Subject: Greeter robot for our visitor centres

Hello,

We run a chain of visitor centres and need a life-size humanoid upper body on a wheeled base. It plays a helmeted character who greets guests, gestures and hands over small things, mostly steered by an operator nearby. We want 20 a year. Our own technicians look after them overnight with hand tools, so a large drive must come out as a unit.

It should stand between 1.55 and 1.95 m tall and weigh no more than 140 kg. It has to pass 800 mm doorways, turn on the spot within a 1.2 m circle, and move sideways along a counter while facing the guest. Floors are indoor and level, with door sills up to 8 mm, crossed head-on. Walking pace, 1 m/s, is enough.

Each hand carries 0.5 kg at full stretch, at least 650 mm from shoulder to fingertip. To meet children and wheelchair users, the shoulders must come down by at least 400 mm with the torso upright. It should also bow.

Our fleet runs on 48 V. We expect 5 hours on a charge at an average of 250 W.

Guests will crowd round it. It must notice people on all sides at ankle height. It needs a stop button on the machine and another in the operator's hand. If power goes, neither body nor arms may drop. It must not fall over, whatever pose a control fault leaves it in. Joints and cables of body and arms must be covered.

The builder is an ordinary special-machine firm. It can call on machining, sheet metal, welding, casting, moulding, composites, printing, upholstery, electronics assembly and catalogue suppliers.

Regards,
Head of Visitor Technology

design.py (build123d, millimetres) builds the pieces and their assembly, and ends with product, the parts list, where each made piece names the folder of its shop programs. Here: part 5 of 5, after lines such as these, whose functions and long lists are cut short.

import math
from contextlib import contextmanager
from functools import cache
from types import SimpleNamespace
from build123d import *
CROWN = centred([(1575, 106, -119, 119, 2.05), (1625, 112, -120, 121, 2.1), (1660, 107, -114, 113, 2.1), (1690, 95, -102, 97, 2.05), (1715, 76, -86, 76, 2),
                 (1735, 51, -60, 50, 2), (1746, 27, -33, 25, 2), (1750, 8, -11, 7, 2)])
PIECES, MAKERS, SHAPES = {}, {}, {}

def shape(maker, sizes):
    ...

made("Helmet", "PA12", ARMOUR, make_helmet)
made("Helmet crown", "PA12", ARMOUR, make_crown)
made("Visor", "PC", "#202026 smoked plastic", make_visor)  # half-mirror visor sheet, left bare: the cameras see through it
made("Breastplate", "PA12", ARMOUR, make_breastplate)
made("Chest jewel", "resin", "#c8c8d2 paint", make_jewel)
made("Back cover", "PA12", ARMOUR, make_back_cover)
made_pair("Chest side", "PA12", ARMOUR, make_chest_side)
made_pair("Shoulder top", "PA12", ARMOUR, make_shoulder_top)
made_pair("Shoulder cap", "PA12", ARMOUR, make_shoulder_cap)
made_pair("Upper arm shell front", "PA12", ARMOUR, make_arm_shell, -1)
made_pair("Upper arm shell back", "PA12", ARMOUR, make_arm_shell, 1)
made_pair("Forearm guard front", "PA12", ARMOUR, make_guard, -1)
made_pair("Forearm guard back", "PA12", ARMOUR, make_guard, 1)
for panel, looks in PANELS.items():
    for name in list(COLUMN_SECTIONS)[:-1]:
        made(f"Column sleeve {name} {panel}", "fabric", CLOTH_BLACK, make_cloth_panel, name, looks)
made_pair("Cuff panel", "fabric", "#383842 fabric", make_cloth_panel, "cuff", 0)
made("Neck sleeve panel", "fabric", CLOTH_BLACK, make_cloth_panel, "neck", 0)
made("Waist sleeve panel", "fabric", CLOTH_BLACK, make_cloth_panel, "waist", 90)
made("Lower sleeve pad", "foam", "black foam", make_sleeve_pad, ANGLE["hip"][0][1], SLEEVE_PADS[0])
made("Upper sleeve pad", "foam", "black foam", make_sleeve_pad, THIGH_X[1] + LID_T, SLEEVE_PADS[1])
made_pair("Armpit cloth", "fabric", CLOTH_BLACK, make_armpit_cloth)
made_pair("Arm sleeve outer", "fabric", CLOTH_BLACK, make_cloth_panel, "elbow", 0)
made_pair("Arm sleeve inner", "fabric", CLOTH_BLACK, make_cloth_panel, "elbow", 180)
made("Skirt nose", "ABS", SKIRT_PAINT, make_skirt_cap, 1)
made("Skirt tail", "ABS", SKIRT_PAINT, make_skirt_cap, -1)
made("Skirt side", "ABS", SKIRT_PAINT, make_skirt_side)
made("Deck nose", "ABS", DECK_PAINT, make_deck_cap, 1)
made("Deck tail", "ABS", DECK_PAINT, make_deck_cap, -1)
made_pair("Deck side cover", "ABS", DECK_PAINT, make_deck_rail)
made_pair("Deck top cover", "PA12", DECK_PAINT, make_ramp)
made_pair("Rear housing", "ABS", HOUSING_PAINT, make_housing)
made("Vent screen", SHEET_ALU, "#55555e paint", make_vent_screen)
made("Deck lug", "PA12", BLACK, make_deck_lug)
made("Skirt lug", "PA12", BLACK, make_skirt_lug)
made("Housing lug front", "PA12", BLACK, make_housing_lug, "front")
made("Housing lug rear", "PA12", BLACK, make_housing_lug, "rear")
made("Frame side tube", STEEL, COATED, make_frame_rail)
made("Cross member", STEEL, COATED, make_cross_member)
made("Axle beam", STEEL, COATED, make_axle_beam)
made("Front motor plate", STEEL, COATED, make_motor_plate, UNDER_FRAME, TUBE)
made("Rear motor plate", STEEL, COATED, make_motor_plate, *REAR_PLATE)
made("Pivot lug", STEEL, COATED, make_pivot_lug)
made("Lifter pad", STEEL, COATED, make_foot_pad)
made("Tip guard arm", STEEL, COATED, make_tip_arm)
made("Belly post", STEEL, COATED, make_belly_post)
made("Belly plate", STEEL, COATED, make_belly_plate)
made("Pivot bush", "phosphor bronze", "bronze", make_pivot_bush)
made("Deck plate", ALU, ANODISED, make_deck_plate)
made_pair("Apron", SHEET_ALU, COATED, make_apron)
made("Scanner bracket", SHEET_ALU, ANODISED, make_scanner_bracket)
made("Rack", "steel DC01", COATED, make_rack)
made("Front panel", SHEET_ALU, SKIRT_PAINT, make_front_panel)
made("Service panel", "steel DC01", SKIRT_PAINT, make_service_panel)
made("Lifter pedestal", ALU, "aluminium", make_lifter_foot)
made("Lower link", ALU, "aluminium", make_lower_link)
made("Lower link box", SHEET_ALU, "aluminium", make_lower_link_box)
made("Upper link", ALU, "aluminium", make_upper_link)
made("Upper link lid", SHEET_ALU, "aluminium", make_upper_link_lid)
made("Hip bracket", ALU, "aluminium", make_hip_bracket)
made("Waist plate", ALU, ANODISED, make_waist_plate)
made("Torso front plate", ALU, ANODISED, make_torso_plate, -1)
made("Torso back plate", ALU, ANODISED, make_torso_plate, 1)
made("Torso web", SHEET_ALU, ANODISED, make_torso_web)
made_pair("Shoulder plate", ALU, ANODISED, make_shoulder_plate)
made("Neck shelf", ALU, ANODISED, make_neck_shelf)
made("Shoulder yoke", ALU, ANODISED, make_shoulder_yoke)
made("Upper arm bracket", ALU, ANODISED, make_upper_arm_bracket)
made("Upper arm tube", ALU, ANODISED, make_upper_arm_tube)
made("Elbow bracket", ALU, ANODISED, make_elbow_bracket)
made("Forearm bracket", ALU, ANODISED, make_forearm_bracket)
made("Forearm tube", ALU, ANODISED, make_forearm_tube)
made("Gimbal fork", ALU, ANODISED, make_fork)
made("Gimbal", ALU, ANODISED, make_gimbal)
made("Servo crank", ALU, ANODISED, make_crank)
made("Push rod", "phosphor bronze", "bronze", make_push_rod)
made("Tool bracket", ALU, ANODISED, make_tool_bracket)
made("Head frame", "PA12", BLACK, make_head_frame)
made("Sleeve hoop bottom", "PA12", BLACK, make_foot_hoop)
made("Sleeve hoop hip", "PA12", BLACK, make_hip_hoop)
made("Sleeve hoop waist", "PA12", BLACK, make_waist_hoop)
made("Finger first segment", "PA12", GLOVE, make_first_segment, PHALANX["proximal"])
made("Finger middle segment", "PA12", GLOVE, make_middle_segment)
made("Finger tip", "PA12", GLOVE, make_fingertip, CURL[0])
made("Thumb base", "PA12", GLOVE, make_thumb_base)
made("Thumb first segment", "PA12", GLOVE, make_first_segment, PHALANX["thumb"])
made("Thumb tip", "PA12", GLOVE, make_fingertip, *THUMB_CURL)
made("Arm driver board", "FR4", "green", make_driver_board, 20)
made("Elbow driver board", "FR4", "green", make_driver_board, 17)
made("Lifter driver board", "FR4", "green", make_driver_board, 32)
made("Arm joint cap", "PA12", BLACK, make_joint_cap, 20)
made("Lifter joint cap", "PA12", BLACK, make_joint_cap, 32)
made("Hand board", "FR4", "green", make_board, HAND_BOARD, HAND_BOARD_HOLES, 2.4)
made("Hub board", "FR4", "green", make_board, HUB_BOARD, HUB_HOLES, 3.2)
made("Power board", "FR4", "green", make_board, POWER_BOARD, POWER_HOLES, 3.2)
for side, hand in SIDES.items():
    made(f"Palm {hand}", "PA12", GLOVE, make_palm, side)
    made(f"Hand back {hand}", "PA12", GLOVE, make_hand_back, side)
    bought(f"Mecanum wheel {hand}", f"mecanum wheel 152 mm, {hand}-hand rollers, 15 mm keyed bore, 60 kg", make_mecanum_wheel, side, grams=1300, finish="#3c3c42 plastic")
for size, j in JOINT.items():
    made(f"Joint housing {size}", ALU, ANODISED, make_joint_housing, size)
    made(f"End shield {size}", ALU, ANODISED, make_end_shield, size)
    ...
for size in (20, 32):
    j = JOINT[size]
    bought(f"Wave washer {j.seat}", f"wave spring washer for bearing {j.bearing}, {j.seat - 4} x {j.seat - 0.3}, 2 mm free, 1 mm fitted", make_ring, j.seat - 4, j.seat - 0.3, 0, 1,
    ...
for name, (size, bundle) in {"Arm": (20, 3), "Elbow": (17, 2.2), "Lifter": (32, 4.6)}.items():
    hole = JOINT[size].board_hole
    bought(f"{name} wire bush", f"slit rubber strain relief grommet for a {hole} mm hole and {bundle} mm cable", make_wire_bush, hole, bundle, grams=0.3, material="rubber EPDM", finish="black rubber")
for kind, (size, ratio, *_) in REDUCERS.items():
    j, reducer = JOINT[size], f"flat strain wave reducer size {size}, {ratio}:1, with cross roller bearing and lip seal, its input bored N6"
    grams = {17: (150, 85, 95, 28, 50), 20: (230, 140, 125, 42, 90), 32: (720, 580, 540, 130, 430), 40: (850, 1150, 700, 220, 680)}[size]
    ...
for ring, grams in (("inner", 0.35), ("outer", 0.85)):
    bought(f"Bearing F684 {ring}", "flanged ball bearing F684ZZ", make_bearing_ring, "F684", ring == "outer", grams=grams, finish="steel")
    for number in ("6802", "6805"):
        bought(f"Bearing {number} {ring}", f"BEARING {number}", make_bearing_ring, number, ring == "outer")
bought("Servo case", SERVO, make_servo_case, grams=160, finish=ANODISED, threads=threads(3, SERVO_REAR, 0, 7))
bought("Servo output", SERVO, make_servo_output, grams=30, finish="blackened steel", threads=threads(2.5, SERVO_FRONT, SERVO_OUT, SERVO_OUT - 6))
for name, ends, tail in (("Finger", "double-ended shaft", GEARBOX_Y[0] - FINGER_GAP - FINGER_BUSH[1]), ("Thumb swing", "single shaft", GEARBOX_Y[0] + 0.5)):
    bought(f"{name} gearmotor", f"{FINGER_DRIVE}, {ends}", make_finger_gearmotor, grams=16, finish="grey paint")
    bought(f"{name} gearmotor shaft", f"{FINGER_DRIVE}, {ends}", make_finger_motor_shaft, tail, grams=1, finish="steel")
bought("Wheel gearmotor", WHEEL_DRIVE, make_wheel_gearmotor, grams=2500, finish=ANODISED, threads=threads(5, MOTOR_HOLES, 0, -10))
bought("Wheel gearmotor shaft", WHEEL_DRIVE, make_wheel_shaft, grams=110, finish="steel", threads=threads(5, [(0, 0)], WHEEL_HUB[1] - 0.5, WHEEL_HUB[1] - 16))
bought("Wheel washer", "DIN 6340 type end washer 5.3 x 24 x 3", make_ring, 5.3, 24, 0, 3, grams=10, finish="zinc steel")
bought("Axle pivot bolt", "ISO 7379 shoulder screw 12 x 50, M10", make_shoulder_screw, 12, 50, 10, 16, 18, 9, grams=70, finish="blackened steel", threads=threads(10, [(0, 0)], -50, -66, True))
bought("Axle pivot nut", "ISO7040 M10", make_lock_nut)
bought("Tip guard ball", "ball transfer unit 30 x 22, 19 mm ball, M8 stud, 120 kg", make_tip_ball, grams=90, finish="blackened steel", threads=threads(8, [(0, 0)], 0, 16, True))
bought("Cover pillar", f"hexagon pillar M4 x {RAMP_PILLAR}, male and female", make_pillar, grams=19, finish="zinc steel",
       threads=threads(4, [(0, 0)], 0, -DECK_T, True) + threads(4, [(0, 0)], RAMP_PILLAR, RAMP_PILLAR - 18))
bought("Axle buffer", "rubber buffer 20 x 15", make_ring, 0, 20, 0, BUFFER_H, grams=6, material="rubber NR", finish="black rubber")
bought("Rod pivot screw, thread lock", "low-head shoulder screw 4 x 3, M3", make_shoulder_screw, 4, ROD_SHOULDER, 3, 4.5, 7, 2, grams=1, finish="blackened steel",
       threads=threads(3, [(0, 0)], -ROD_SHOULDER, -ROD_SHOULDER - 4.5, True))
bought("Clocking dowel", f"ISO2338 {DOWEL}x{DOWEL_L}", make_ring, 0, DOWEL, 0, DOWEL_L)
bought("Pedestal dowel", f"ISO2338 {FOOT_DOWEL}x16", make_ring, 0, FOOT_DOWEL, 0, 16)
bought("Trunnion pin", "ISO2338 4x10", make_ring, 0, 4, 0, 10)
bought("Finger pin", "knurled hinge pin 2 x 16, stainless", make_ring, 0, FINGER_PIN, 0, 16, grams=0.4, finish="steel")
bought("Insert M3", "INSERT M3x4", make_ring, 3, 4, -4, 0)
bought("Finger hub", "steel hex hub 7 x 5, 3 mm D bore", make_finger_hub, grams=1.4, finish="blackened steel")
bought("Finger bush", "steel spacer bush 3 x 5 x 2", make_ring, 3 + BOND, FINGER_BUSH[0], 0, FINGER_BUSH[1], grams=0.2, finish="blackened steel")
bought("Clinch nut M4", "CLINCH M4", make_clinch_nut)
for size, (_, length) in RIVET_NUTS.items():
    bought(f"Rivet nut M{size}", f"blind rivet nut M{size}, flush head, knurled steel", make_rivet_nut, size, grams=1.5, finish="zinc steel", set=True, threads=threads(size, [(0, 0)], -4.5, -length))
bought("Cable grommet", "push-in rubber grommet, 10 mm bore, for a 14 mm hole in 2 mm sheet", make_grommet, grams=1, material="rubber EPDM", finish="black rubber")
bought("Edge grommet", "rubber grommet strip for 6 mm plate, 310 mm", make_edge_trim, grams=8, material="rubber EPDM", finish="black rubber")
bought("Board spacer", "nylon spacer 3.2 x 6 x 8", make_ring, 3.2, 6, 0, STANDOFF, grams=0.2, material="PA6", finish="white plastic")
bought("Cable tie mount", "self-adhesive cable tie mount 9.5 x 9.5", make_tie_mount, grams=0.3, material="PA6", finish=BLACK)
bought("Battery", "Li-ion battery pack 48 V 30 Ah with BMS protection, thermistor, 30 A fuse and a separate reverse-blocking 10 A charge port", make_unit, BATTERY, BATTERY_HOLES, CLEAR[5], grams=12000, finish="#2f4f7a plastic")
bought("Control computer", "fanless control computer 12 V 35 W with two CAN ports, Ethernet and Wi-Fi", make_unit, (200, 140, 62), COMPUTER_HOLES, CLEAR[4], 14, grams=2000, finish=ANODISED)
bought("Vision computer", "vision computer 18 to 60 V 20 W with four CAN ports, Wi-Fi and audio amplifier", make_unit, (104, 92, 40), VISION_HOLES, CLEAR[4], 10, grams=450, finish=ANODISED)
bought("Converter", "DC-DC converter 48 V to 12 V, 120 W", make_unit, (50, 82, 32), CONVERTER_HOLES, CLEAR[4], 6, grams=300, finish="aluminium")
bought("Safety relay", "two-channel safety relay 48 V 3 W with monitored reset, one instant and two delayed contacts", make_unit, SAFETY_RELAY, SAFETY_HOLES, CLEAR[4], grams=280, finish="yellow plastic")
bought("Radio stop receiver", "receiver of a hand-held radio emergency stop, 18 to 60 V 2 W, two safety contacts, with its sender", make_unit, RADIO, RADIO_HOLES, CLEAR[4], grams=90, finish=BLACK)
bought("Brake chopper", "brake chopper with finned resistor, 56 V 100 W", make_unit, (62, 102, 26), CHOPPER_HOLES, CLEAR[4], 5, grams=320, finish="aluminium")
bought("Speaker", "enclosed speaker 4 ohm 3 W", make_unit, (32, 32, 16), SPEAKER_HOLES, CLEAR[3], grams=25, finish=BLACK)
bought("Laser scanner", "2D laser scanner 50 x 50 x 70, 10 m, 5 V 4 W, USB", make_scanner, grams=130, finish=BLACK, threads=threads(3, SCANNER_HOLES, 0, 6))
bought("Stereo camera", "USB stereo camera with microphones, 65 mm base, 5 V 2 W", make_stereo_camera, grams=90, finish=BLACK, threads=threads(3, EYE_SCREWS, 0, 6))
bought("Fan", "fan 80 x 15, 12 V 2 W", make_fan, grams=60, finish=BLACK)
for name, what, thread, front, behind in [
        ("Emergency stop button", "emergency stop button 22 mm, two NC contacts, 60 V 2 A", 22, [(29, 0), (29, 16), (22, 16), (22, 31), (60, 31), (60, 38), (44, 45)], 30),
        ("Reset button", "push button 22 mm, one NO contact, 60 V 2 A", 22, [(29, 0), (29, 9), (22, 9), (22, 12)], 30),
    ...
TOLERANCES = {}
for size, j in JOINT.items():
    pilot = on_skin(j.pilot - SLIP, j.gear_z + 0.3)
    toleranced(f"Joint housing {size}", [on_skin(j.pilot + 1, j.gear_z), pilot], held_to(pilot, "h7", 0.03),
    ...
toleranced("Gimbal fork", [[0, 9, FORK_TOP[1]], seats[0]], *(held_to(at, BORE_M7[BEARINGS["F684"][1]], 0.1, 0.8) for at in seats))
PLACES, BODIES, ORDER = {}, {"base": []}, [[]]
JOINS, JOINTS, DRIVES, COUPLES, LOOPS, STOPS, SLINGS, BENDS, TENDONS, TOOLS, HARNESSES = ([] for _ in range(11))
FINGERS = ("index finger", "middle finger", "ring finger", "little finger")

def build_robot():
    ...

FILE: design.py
def copies(name):
    return [place * shape(*MAKERS[name]) for place in PLACES[name]]


def outward(joints, body="base"):
    """The joints as a tree, from the base out."""
    return [each for joint in joints if joint["on"] == body for each in (joint, *outward(joints, joint["moves"]))]


def arm_move(side, pitch, roll, twist, elbow, forearm, wrist, deviation, grip):
    axes = ("shoulder pitch", "shoulder roll", "arm twist", "elbow", "forearm twist", "wrist pitch", "wrist deviation", *FINGERS, "thumb swing", "thumb")
    return {f"{side} {axis}": value for axis, value in zip(axes, (pitch, roll, twist, elbow, forearm, wrist, deviation, *[grip] * 4, max(-1.5 * grip, 0), grip / 8))}


def body_move(crouch, bow, waist, yaw, pitch, roll):
    return {"lower lifter pitch": crouch, "middle lifter pitch": 2 * crouch, "waist pitch": crouch + bow, "waist yaw": waist, "neck yaw": yaw, "neck pitch": pitch, "neck roll": roll}


if __name__ == "__main__":
    chassis = build_robot()
    assembly = Compound(children=[
        *copies("Cross member"),  # Cross member
        *copies("Frame side tube"),  # Frame side tube
        *copies("Front motor plate"),  # Front motor plate
        *copies("Tip guard arm"),  # Tip guard arm
        *copies("Pivot lug"),  # Pivot lug
        *copies("Lifter pad"),  # Lifter pad
        *copies("Rivet nut M5"),  # Rivet nut M5
        *copies("Rivet nut M4"),  # Rivet nut M4
        *copies("Wheel gearmotor"),  # Wheel gearmotor
        *copies("Wheel gearmotor shaft"),  # Wheel gearmotor shaft
        *copies("Cap screw M5x16, thread lock"),  # Cap screw M5x16, thread lock
        *copies("Mecanum wheel right"),  # Mecanum wheel right
        *copies("Wheel washer"),  # Wheel washer
        *copies("Mecanum wheel left"),  # Mecanum wheel left
        *copies("Axle beam"),  # Axle beam
        *copies("Rear motor plate"),  # Rear motor plate
        *copies("Pivot bush"),  # Pivot bush
        *copies("Axle buffer"),  # Axle buffer
        *copies("Axle pivot bolt"),  # Axle pivot bolt
        *copies("Axle pivot nut"),  # Axle pivot nut
        *copies("Belly post"),  # Belly post
        *copies("Scanner bracket"),  # Scanner bracket
        *copies("Button screw M4x12, thread lock"),  # Button screw M4x12, thread lock
        *copies("Laser scanner"),  # Laser scanner
        *copies("Button screw M3x8, thread lock"),  # Button screw M3x8, thread lock
        *copies("Apron left"),  # Apron left
        *copies("Apron right"),  # Apron right
        *copies("Deck plate"),  # Deck plate
        *copies("Edge grommet"),  # Edge grommet
        *copies("Button screw M5x16, thread lock"),  # Button screw M5x16, thread lock
        *copies("Battery"),  # Battery
        *copies("Button screw M5x8, thread lock"),  # Button screw M5x8, thread lock
        *copies("Board spacer"),  # Board spacer
        *copies("Power board"),  # Power board
        *copies("Button screw M3x16, thread lock"),  # Button screw M3x16, thread lock
        *copies("Converter"),  # Converter
        *copies("Button screw M4x8, thread lock"),  # Button screw M4x8, thread lock
        *copies("Safety relay"),  # Safety relay
        *copies("Radio stop receiver"),  # Radio stop receiver
        *copies("Rack"),  # Rack
        *copies("Clinch nut M4"),  # Clinch nut M4
        *copies("Control computer"),  # Control computer
        *copies("Button screw M4x6, thread lock"),  # Button screw M4x6, thread lock
        *copies("Fan"),  # Fan
        *copies("Button screw M4x20, thread lock"),  # Button screw M4x20, thread lock
        *copies("Front panel"),  # Front panel
        *copies("Service panel"),  # Service panel
        *copies("Cable grommet"),  # Cable grommet
        *copies("Emergency stop button"),  # Emergency stop button
        *copies("Panel nut M22"),  # Panel nut M22
        *copies("Reset button"),  # Reset button
        *copies("Brake release button"),  # Brake release button
        *copies("Main switch"),  # Main switch
        *copies("Charge socket"),  # Charge socket
        *copies("Brake chopper"),  # Brake chopper
        *copies("Pedestal dowel"),  # Pedestal dowel
        *copies("Lifter pedestal"),  # Lifter pedestal
        *copies("Cap screw M8x35, thread lock"),  # Cap screw M8x35, thread lock
        *copies("Sleeve hoop bottom"),  # Sleeve hoop bottom
        *copies("Lower link"),  # Lower link
        *copies("Joint housing 40"),  # Joint housing 40
        *copies("Bearing 6805 outer"),  # Bearing 6805 outer
        *copies("Bearing 6805 inner"),  # Bearing 6805 inner
        *copies("Stator 40"),  # Stator 40
        *copies("Rotor shaft 40"),  # Rotor shaft 40
        *copies("Rotor 40"),  # Rotor 40
        *copies("Tube bush 16"),  # Tube bush 16
        *copies("End shield 40"),  # End shield 40
        *copies("Cap screw M3x10, thread lock"),  # Cap screw M3x10, thread lock
        *copies("Wave washer 37"),  # Wave washer 37
        *copies("Brake magnet 32"),  # Brake magnet 32
        *copies("Brake disc 32"),  # Brake disc 32
        *copies("Cap screw M3x20, thread lock"),  # Cap screw M3x20, thread lock
        *copies("Code disc 25"),  # Code disc 25
        *copies("Cross roller outer ring 40"),  # Cross roller outer ring 40
        *copies("Circular spline 40"),  # Circular spline 40
        *copies("Lip seal 40"),  # Lip seal 40
        *copies("Cross roller inner ring 40"),  # Cross roller inner ring 40
        *copies("Flexspline 40"),  # Flexspline 40
        *copies("Wave generator 40"),  # Wave generator 40
        *copies("Output flange 40"),  # Output flange 40
        *copies("Wire tube 32"),  # Wire tube 32
        *copies("Clocking dowel"),  # Clocking dowel
        *copies("Output encoder ring 16"),  # Output encoder ring 16
        *copies("Lifter driver board"),  # Lifter driver board
        *copies("Lifter wire bush"),  # Lifter wire bush
        *copies("Lifter joint cap"),  # Lifter joint cap
        *copies("Cap screw M5x65, thread lock"),  # Cap screw M5x65, thread lock
        *copies("Lower link box"),  # Lower link box
        *copies("Upper link"),  # Upper link
        *copies("Waist plate"),  # Waist plate
        *copies("Joint housing 32"),  # Joint housing 32
        *copies("Stator 32"),  # Stator 32
        *copies("Rotor shaft 32"),  # Rotor shaft 32
        *copies("Rotor 32"),  # Rotor 32
        *copies("End shield 32"),  # End shield 32
        *copies("Cross roller outer ring 32 waist"),  # Cross roller outer ring 32 waist
        *copies("Circular spline 32 waist"),  # Circular spline 32 waist
        *copies("Lip seal 32 waist"),  # Lip seal 32 waist
        *copies("Cross roller inner ring 32 waist"),  # Cross roller inner ring 32 waist
        *copies("Flexspline 32 waist"),  # Flexspline 32 waist
        *copies("Wave generator 32 waist"),  # Wave generator 32 waist
        *copies("Output flange 32"),  # Output flange 32
        *copies("Cap screw M5x55, thread lock"),  # Cap screw M5x55, thread lock
        *copies("Hip bracket"),  # Hip bracket
        *copies("Cross roller outer ring 32"),  # Cross roller outer ring 32
        *copies("Circular spline 32"),  # Circular spline 32
        *copies("Lip seal 32"),  # Lip seal 32
        *copies("Cross roller inner ring 32"),  # Cross roller inner ring 32
        *copies("Flexspline 32"),  # Flexspline 32
        *copies("Wave generator 32"),  # Wave generator 32
        *copies("Sleeve hoop hip"),  # Sleeve hoop hip
        *copies("Upper link lid"),  # Upper link lid
        *copies("Torso front plate"),  # Torso front plate
        *copies("Hub board"),  # Hub board
        *copies("Button screw M3x14, thread lock"),  # Button screw M3x14, thread lock
        *copies("Torso back plate"),  # Torso back plate
        *copies("Button screw M5x12, thread lock"),  # Button screw M5x12, thread lock
        *copies("Shoulder plate left"),  # Shoulder plate left
        *copies("Torso web"),  # Torso web
        *copies("Button screw M5x10, thread lock"),  # Button screw M5x10, thread lock
        *copies("Shoulder plate right"),  # Shoulder plate right
        *copies("Button screw M4x10, thread lock"),  # Button screw M4x10, thread lock
        *copies("Joint housing 20"),  # Joint housing 20
        *copies("Bearing 6802 outer"),  # Bearing 6802 outer
        *copies("Bearing 6802 inner"),  # Bearing 6802 inner
        *copies("Stator 20"),  # Stator 20
        *copies("Rotor shaft 20"),  # Rotor shaft 20
        *copies("Rotor 20"),  # Rotor 20
        *copies("Tube bush 10"),  # Tube bush 10
        *copies("End shield 20"),  # End shield 20
        *copies("Cap screw M2.5x10, thread lock"),  # Cap screw M2.5x10, thread lock
        *copies("Wave washer 24"),  # Wave washer 24
        *copies("Brake magnet 20"),  # Brake magnet 20
        *copies("Brake disc 20"),  # Brake disc 20
        *copies("Cap screw M2.5x16, thread lock"),  # Cap screw M2.5x16, thread lock
        *copies("Code disc 15"),  # Code disc 15
        *copies("Cross roller outer ring 20"),  # Cross roller outer ring 20
        *copies("Circular spline 20"),  # Circular spline 20
        *copies("Lip seal 20"),  # Lip seal 20
        *copies("Cross roller inner ring 20"),  # Cross roller inner ring 20
        *copies("Flexspline 20"),  # Flexspline 20
        *copies("Wave generator 20"),  # Wave generator 20
        *copies("Output flange 20"),  # Output flange 20
        *copies("Wire tube 20"),  # Wire tube 20
        *copies("Output encoder ring 10"),  # Output encoder ring 10
        *copies("Arm driver board"),  # Arm driver board
        *copies("Arm wire bush"),  # Arm wire bush
        *copies("Arm joint cap"),  # Arm joint cap
        *copies("Cap screw M3x35, thread lock"),  # Cap screw M3x35, thread lock
        *copies("Shoulder yoke"),  # Shoulder yoke
        *copies("Cap screw M4x20, thread lock"),  # Cap screw M4x20, thread lock
        *copies("Upper arm bracket"),  # Upper arm bracket
        *copies("Joint housing 17"),  # Joint housing 17
        *copies("Stator 17"),  # Stator 17
        *copies("Rotor shaft 17"),  # Rotor shaft 17
        *copies("Rotor 17"),  # Rotor 17
        *copies("End shield 17"),  # End shield 17
        *copies("Brake magnet 17"),  # Brake magnet 17
        *copies("Brake disc 17"),  # Brake disc 17
        *copies("Cap screw M2.5x12, thread lock"),  # Cap screw M2.5x12, thread lock
        *copies("Cross roller outer ring 17"),  # Cross roller outer ring 17
        *copies("Circular spline 17"),  # Circular spline 17
        *copies("Lip seal 17"),  # Lip seal 17
        *copies("Cross roller inner ring 17"),  # Cross roller inner ring 17
        *copies("Flexspline 17"),  # Flexspline 17
        *copies("Wave generator 17"),  # Wave generator 17
        *copies("Output flange 17"),  # Output flange 17
        *copies("Wire tube 17"),  # Wire tube 17
        *copies("Cap screw M3x30, thread lock"),  # Cap screw M3x30, thread lock
        *copies("Upper arm tube"),  # Upper arm tube
        *copies("Cap screw M4x16, thread lock"),  # Cap screw M4x16, thread lock
        *copies("Elbow bracket"),  # Elbow bracket
        *copies("Cap screw M4x12, thread lock"),  # Cap screw M4x12, thread lock
        *copies("Elbow driver board"),  # Elbow driver board
        *copies("Elbow wire bush"),  # Elbow wire bush
        *copies("Forearm tube"),  # Forearm tube
        *copies("Gimbal fork"),  # Gimbal fork
        *copies("Servo case"),  # Servo case
        *copies("Servo output"),  # Servo output
        *copies("Cap screw M3x12, thread lock"),  # Cap screw M3x12, thread lock
        *copies("Servo crank"),  # Servo crank
        *copies("Cap screw M2.5x8, thread lock"),  # Cap screw M2.5x8, thread lock
        *copies("Button screw M3x10, thread lock"),  # Button screw M3x10, thread lock
        *copies("Gimbal"),  # Gimbal
        *copies("Bearing F684 outer"),  # Bearing F684 outer
        *copies("Bearing F684 inner"),  # Bearing F684 inner
        *copies("Trunnion pin"),  # Trunnion pin
        *copies("Push rod"),  # Push rod
        *copies("Rod pivot screw, thread lock"),  # Rod pivot screw, thread lock
        *copies("Forearm bracket"),  # Forearm bracket
        *copies("Palm left"),  # Palm left
        *copies("Thumb swing gearmotor"),  # Thumb swing gearmotor
        *copies("Thumb swing gearmotor shaft"),  # Thumb swing gearmotor shaft
        *copies("Finger hub"),  # Finger hub
        *copies("Thumb base"),  # Thumb base
        *copies("Finger gearmotor"),  # Finger gearmotor
        *copies("Finger gearmotor shaft"),  # Finger gearmotor shaft
        *copies("Thumb first segment"),  # Thumb first segment
        *copies("Finger bush"),  # Finger bush
        *copies("Thumb tip"),  # Thumb tip
        *copies("Finger pin"),  # Finger pin
        *copies("Finger first segment"),  # Finger first segment
        *copies("Finger middle segment"),  # Finger middle segment
        *copies("Finger tip"),  # Finger tip
        *copies("Hand board"),  # Hand board
        *copies("Tapping screw 2.2x6.5"),  # Tapping screw 2.2x6.5
        *copies("Hand back left"),  # Hand back left
        *copies("Tapping screw 2.2x9.5"),  # Tapping screw 2.2x9.5
        *copies("Insert M3"),  # Insert M3
        *copies("Tool bracket"),  # Tool bracket
        *copies("Arm sleeve outer left"),  # Arm sleeve outer left
        *copies("Arm sleeve inner left"),  # Arm sleeve inner left
        *copies("Upper arm shell back left"),  # Upper arm shell back left
        *copies("Upper arm shell front left"),  # Upper arm shell front left
        *copies("Armpit cloth left"),  # Armpit cloth left
        *copies("Shoulder cap left"),  # Shoulder cap left
        *copies("Button screw M3x20, thread lock"),  # Button screw M3x20, thread lock
        *copies("Forearm guard back left"),  # Forearm guard back left
        *copies("Forearm guard front left"),  # Forearm guard front left
        *copies("Cuff panel left"),  # Cuff panel left
        *copies("Cuff panel right"),  # Cuff panel right
        *copies("Palm right"),  # Palm right
        *copies("Hand back right"),  # Hand back right
        *copies("Arm sleeve outer right"),  # Arm sleeve outer right
        *copies("Arm sleeve inner right"),  # Arm sleeve inner right
        *copies("Upper arm shell back right"),  # Upper arm shell back right
        *copies("Upper arm shell front right"),  # Upper arm shell front right
        *copies("Armpit cloth right"),  # Armpit cloth right
        *copies("Shoulder cap right"),  # Shoulder cap right
        *copies("Forearm guard back right"),  # Forearm guard back right
        *copies("Forearm guard front right"),  # Forearm guard front right
        *copies("Neck shelf"),  # Neck shelf
        *copies("Head frame"),  # Head frame
        *copies("Stereo camera"),  # Stereo camera
        *copies("Neck sleeve panel"),  # Neck sleeve panel
        *copies("Helmet"),  # Helmet
        *copies("Visor"),  # Visor
        *copies("Tapping screw 3.5x13"),  # Tapping screw 3.5x13
        *copies("Helmet crown"),  # Helmet crown
        *copies("Sleeve hoop waist"),  # Sleeve hoop waist
        *copies("Lower sleeve pad"),  # Lower sleeve pad
        *copies("Upper sleeve pad"),  # Upper sleeve pad
        *copies("Column sleeve foot back"),  # Column sleeve foot back
        *copies("Column sleeve foot front"),  # Column sleeve foot front
        *copies("Column sleeve knee back"),  # Column sleeve knee back
        *copies("Column sleeve knee front"),  # Column sleeve knee front
        *copies("Column sleeve hip back"),  # Column sleeve hip back
        *copies("Column sleeve hip front"),  # Column sleeve hip front
        *copies("Waist sleeve panel"),  # Waist sleeve panel
        *copies("Breastplate"),  # Breastplate
        *copies("Chest jewel"),  # Chest jewel
        *copies("Chest side left"),  # Chest side left
        *copies("Chest side right"),  # Chest side right
        *copies("Vision computer"),  # Vision computer
        *copies("Speaker"),  # Speaker
        *copies("Button screw M3x6, thread lock"),  # Button screw M3x6, thread lock
        *copies("Back cover"),  # Back cover
        *copies("Shoulder top left"),  # Shoulder top left
        *copies("Shoulder top right"),  # Shoulder top right
        *copies("Deck side cover left"),  # Deck side cover left
        *copies("Deck lug"),  # Deck lug
        *copies("Deck side cover right"),  # Deck side cover right
        *copies("Deck nose"),  # Deck nose
        *copies("Deck tail"),  # Deck tail
        *copies("Cover pillar"),  # Cover pillar
        *copies("Deck top cover left"),  # Deck top cover left
        *copies("Button screw M4x25, thread lock"),  # Button screw M4x25, thread lock
        *copies("Deck top cover right"),  # Deck top cover right
        *copies("Rear housing left"),  # Rear housing left
        *copies("Housing lug front"),  # Housing lug front
        *copies("Housing lug rear"),  # Housing lug rear
        *copies("Vent screen"),  # Vent screen
        *copies("Rear housing right"),  # Rear housing right
        *copies("Belly plate"),  # Belly plate
        *copies("Button screw M6x12, thread lock"),  # Button screw M6x12, thread lock
        *copies("Tip guard ball"),  # Tip guard ball
        *copies("Skirt side"),  # Skirt side
        *copies("Skirt lug"),  # Skirt lug
        *copies("Skirt nose"),  # Skirt nose
        *copies("Skirt tail"),  # Skirt tail
        *copies("Cable tie mount"),  # Cable tie mount
    ])
    product = {
        "name": "Humanoid upper body robot on a folding lifter and a mecanum wheeled base",
        "yearly": 20,
        "pieces": PIECES, "bodies": BODIES, "joins": JOINS, "joints": outward(JOINTS), "stops": STOPS, "loops": LOOPS, "couples": COUPLES, "slings": SLINGS, "bends": BENDS,
        "drives": DRIVES, "tools": TOOLS, "cables": TENDONS, "harnesses": HARNESSES, "order": ORDER[0], "tolerances": TOLERANCES,
        "rolls": {"along": [0, -1, 0], "wheels": [[w.name, w.tyre] for w in chassis.wheels]},  # it also runs sideways and turns on the spot
        "spec": {"grams": 125000, "volts": 48, "watts": 250, "run_hours": 5, "size": [None, None, CROWN[-1][0]]},
        "show": [
            {"move": {"roll": 400, **arm_move("right", 60, 45, 30, 80, -50, 15, 15, -35), **body_move(0, 0, 0, 25, 0, 10)}, "seconds": 1.5},
            {"move": {**arm_move("right", 35, 0, 0, 35, 0, 0, 0, -35), **arm_move("left", 35, 0, 0, 35, 0, 0, 0, -35), **body_move(30, 15, 0, 0, -20, 0)}, "seconds": 2},
            {"move": {**arm_move("right", 35, 0, -20, 40, 0, 10, 0, 0), **arm_move("left", 35, 0, -20, 40, 0, -10, 0, 0)}, "seconds": 0.6},
            {"move": {**arm_move("left", 60, 15, -5, 20, 75, 15, -10, -25), **arm_move("right", 10, 5, 0, 70, -40, 0, 0, 0), **body_move(0, 0, 45, -25, 10, 0)}, "seconds": 2},
            {"move": {"roll": 0, **arm_move("left", *[0] * 8), **arm_move("right", *[0] * 8), **body_move(*[0] * 6)}, "seconds": 1.4}],
    }
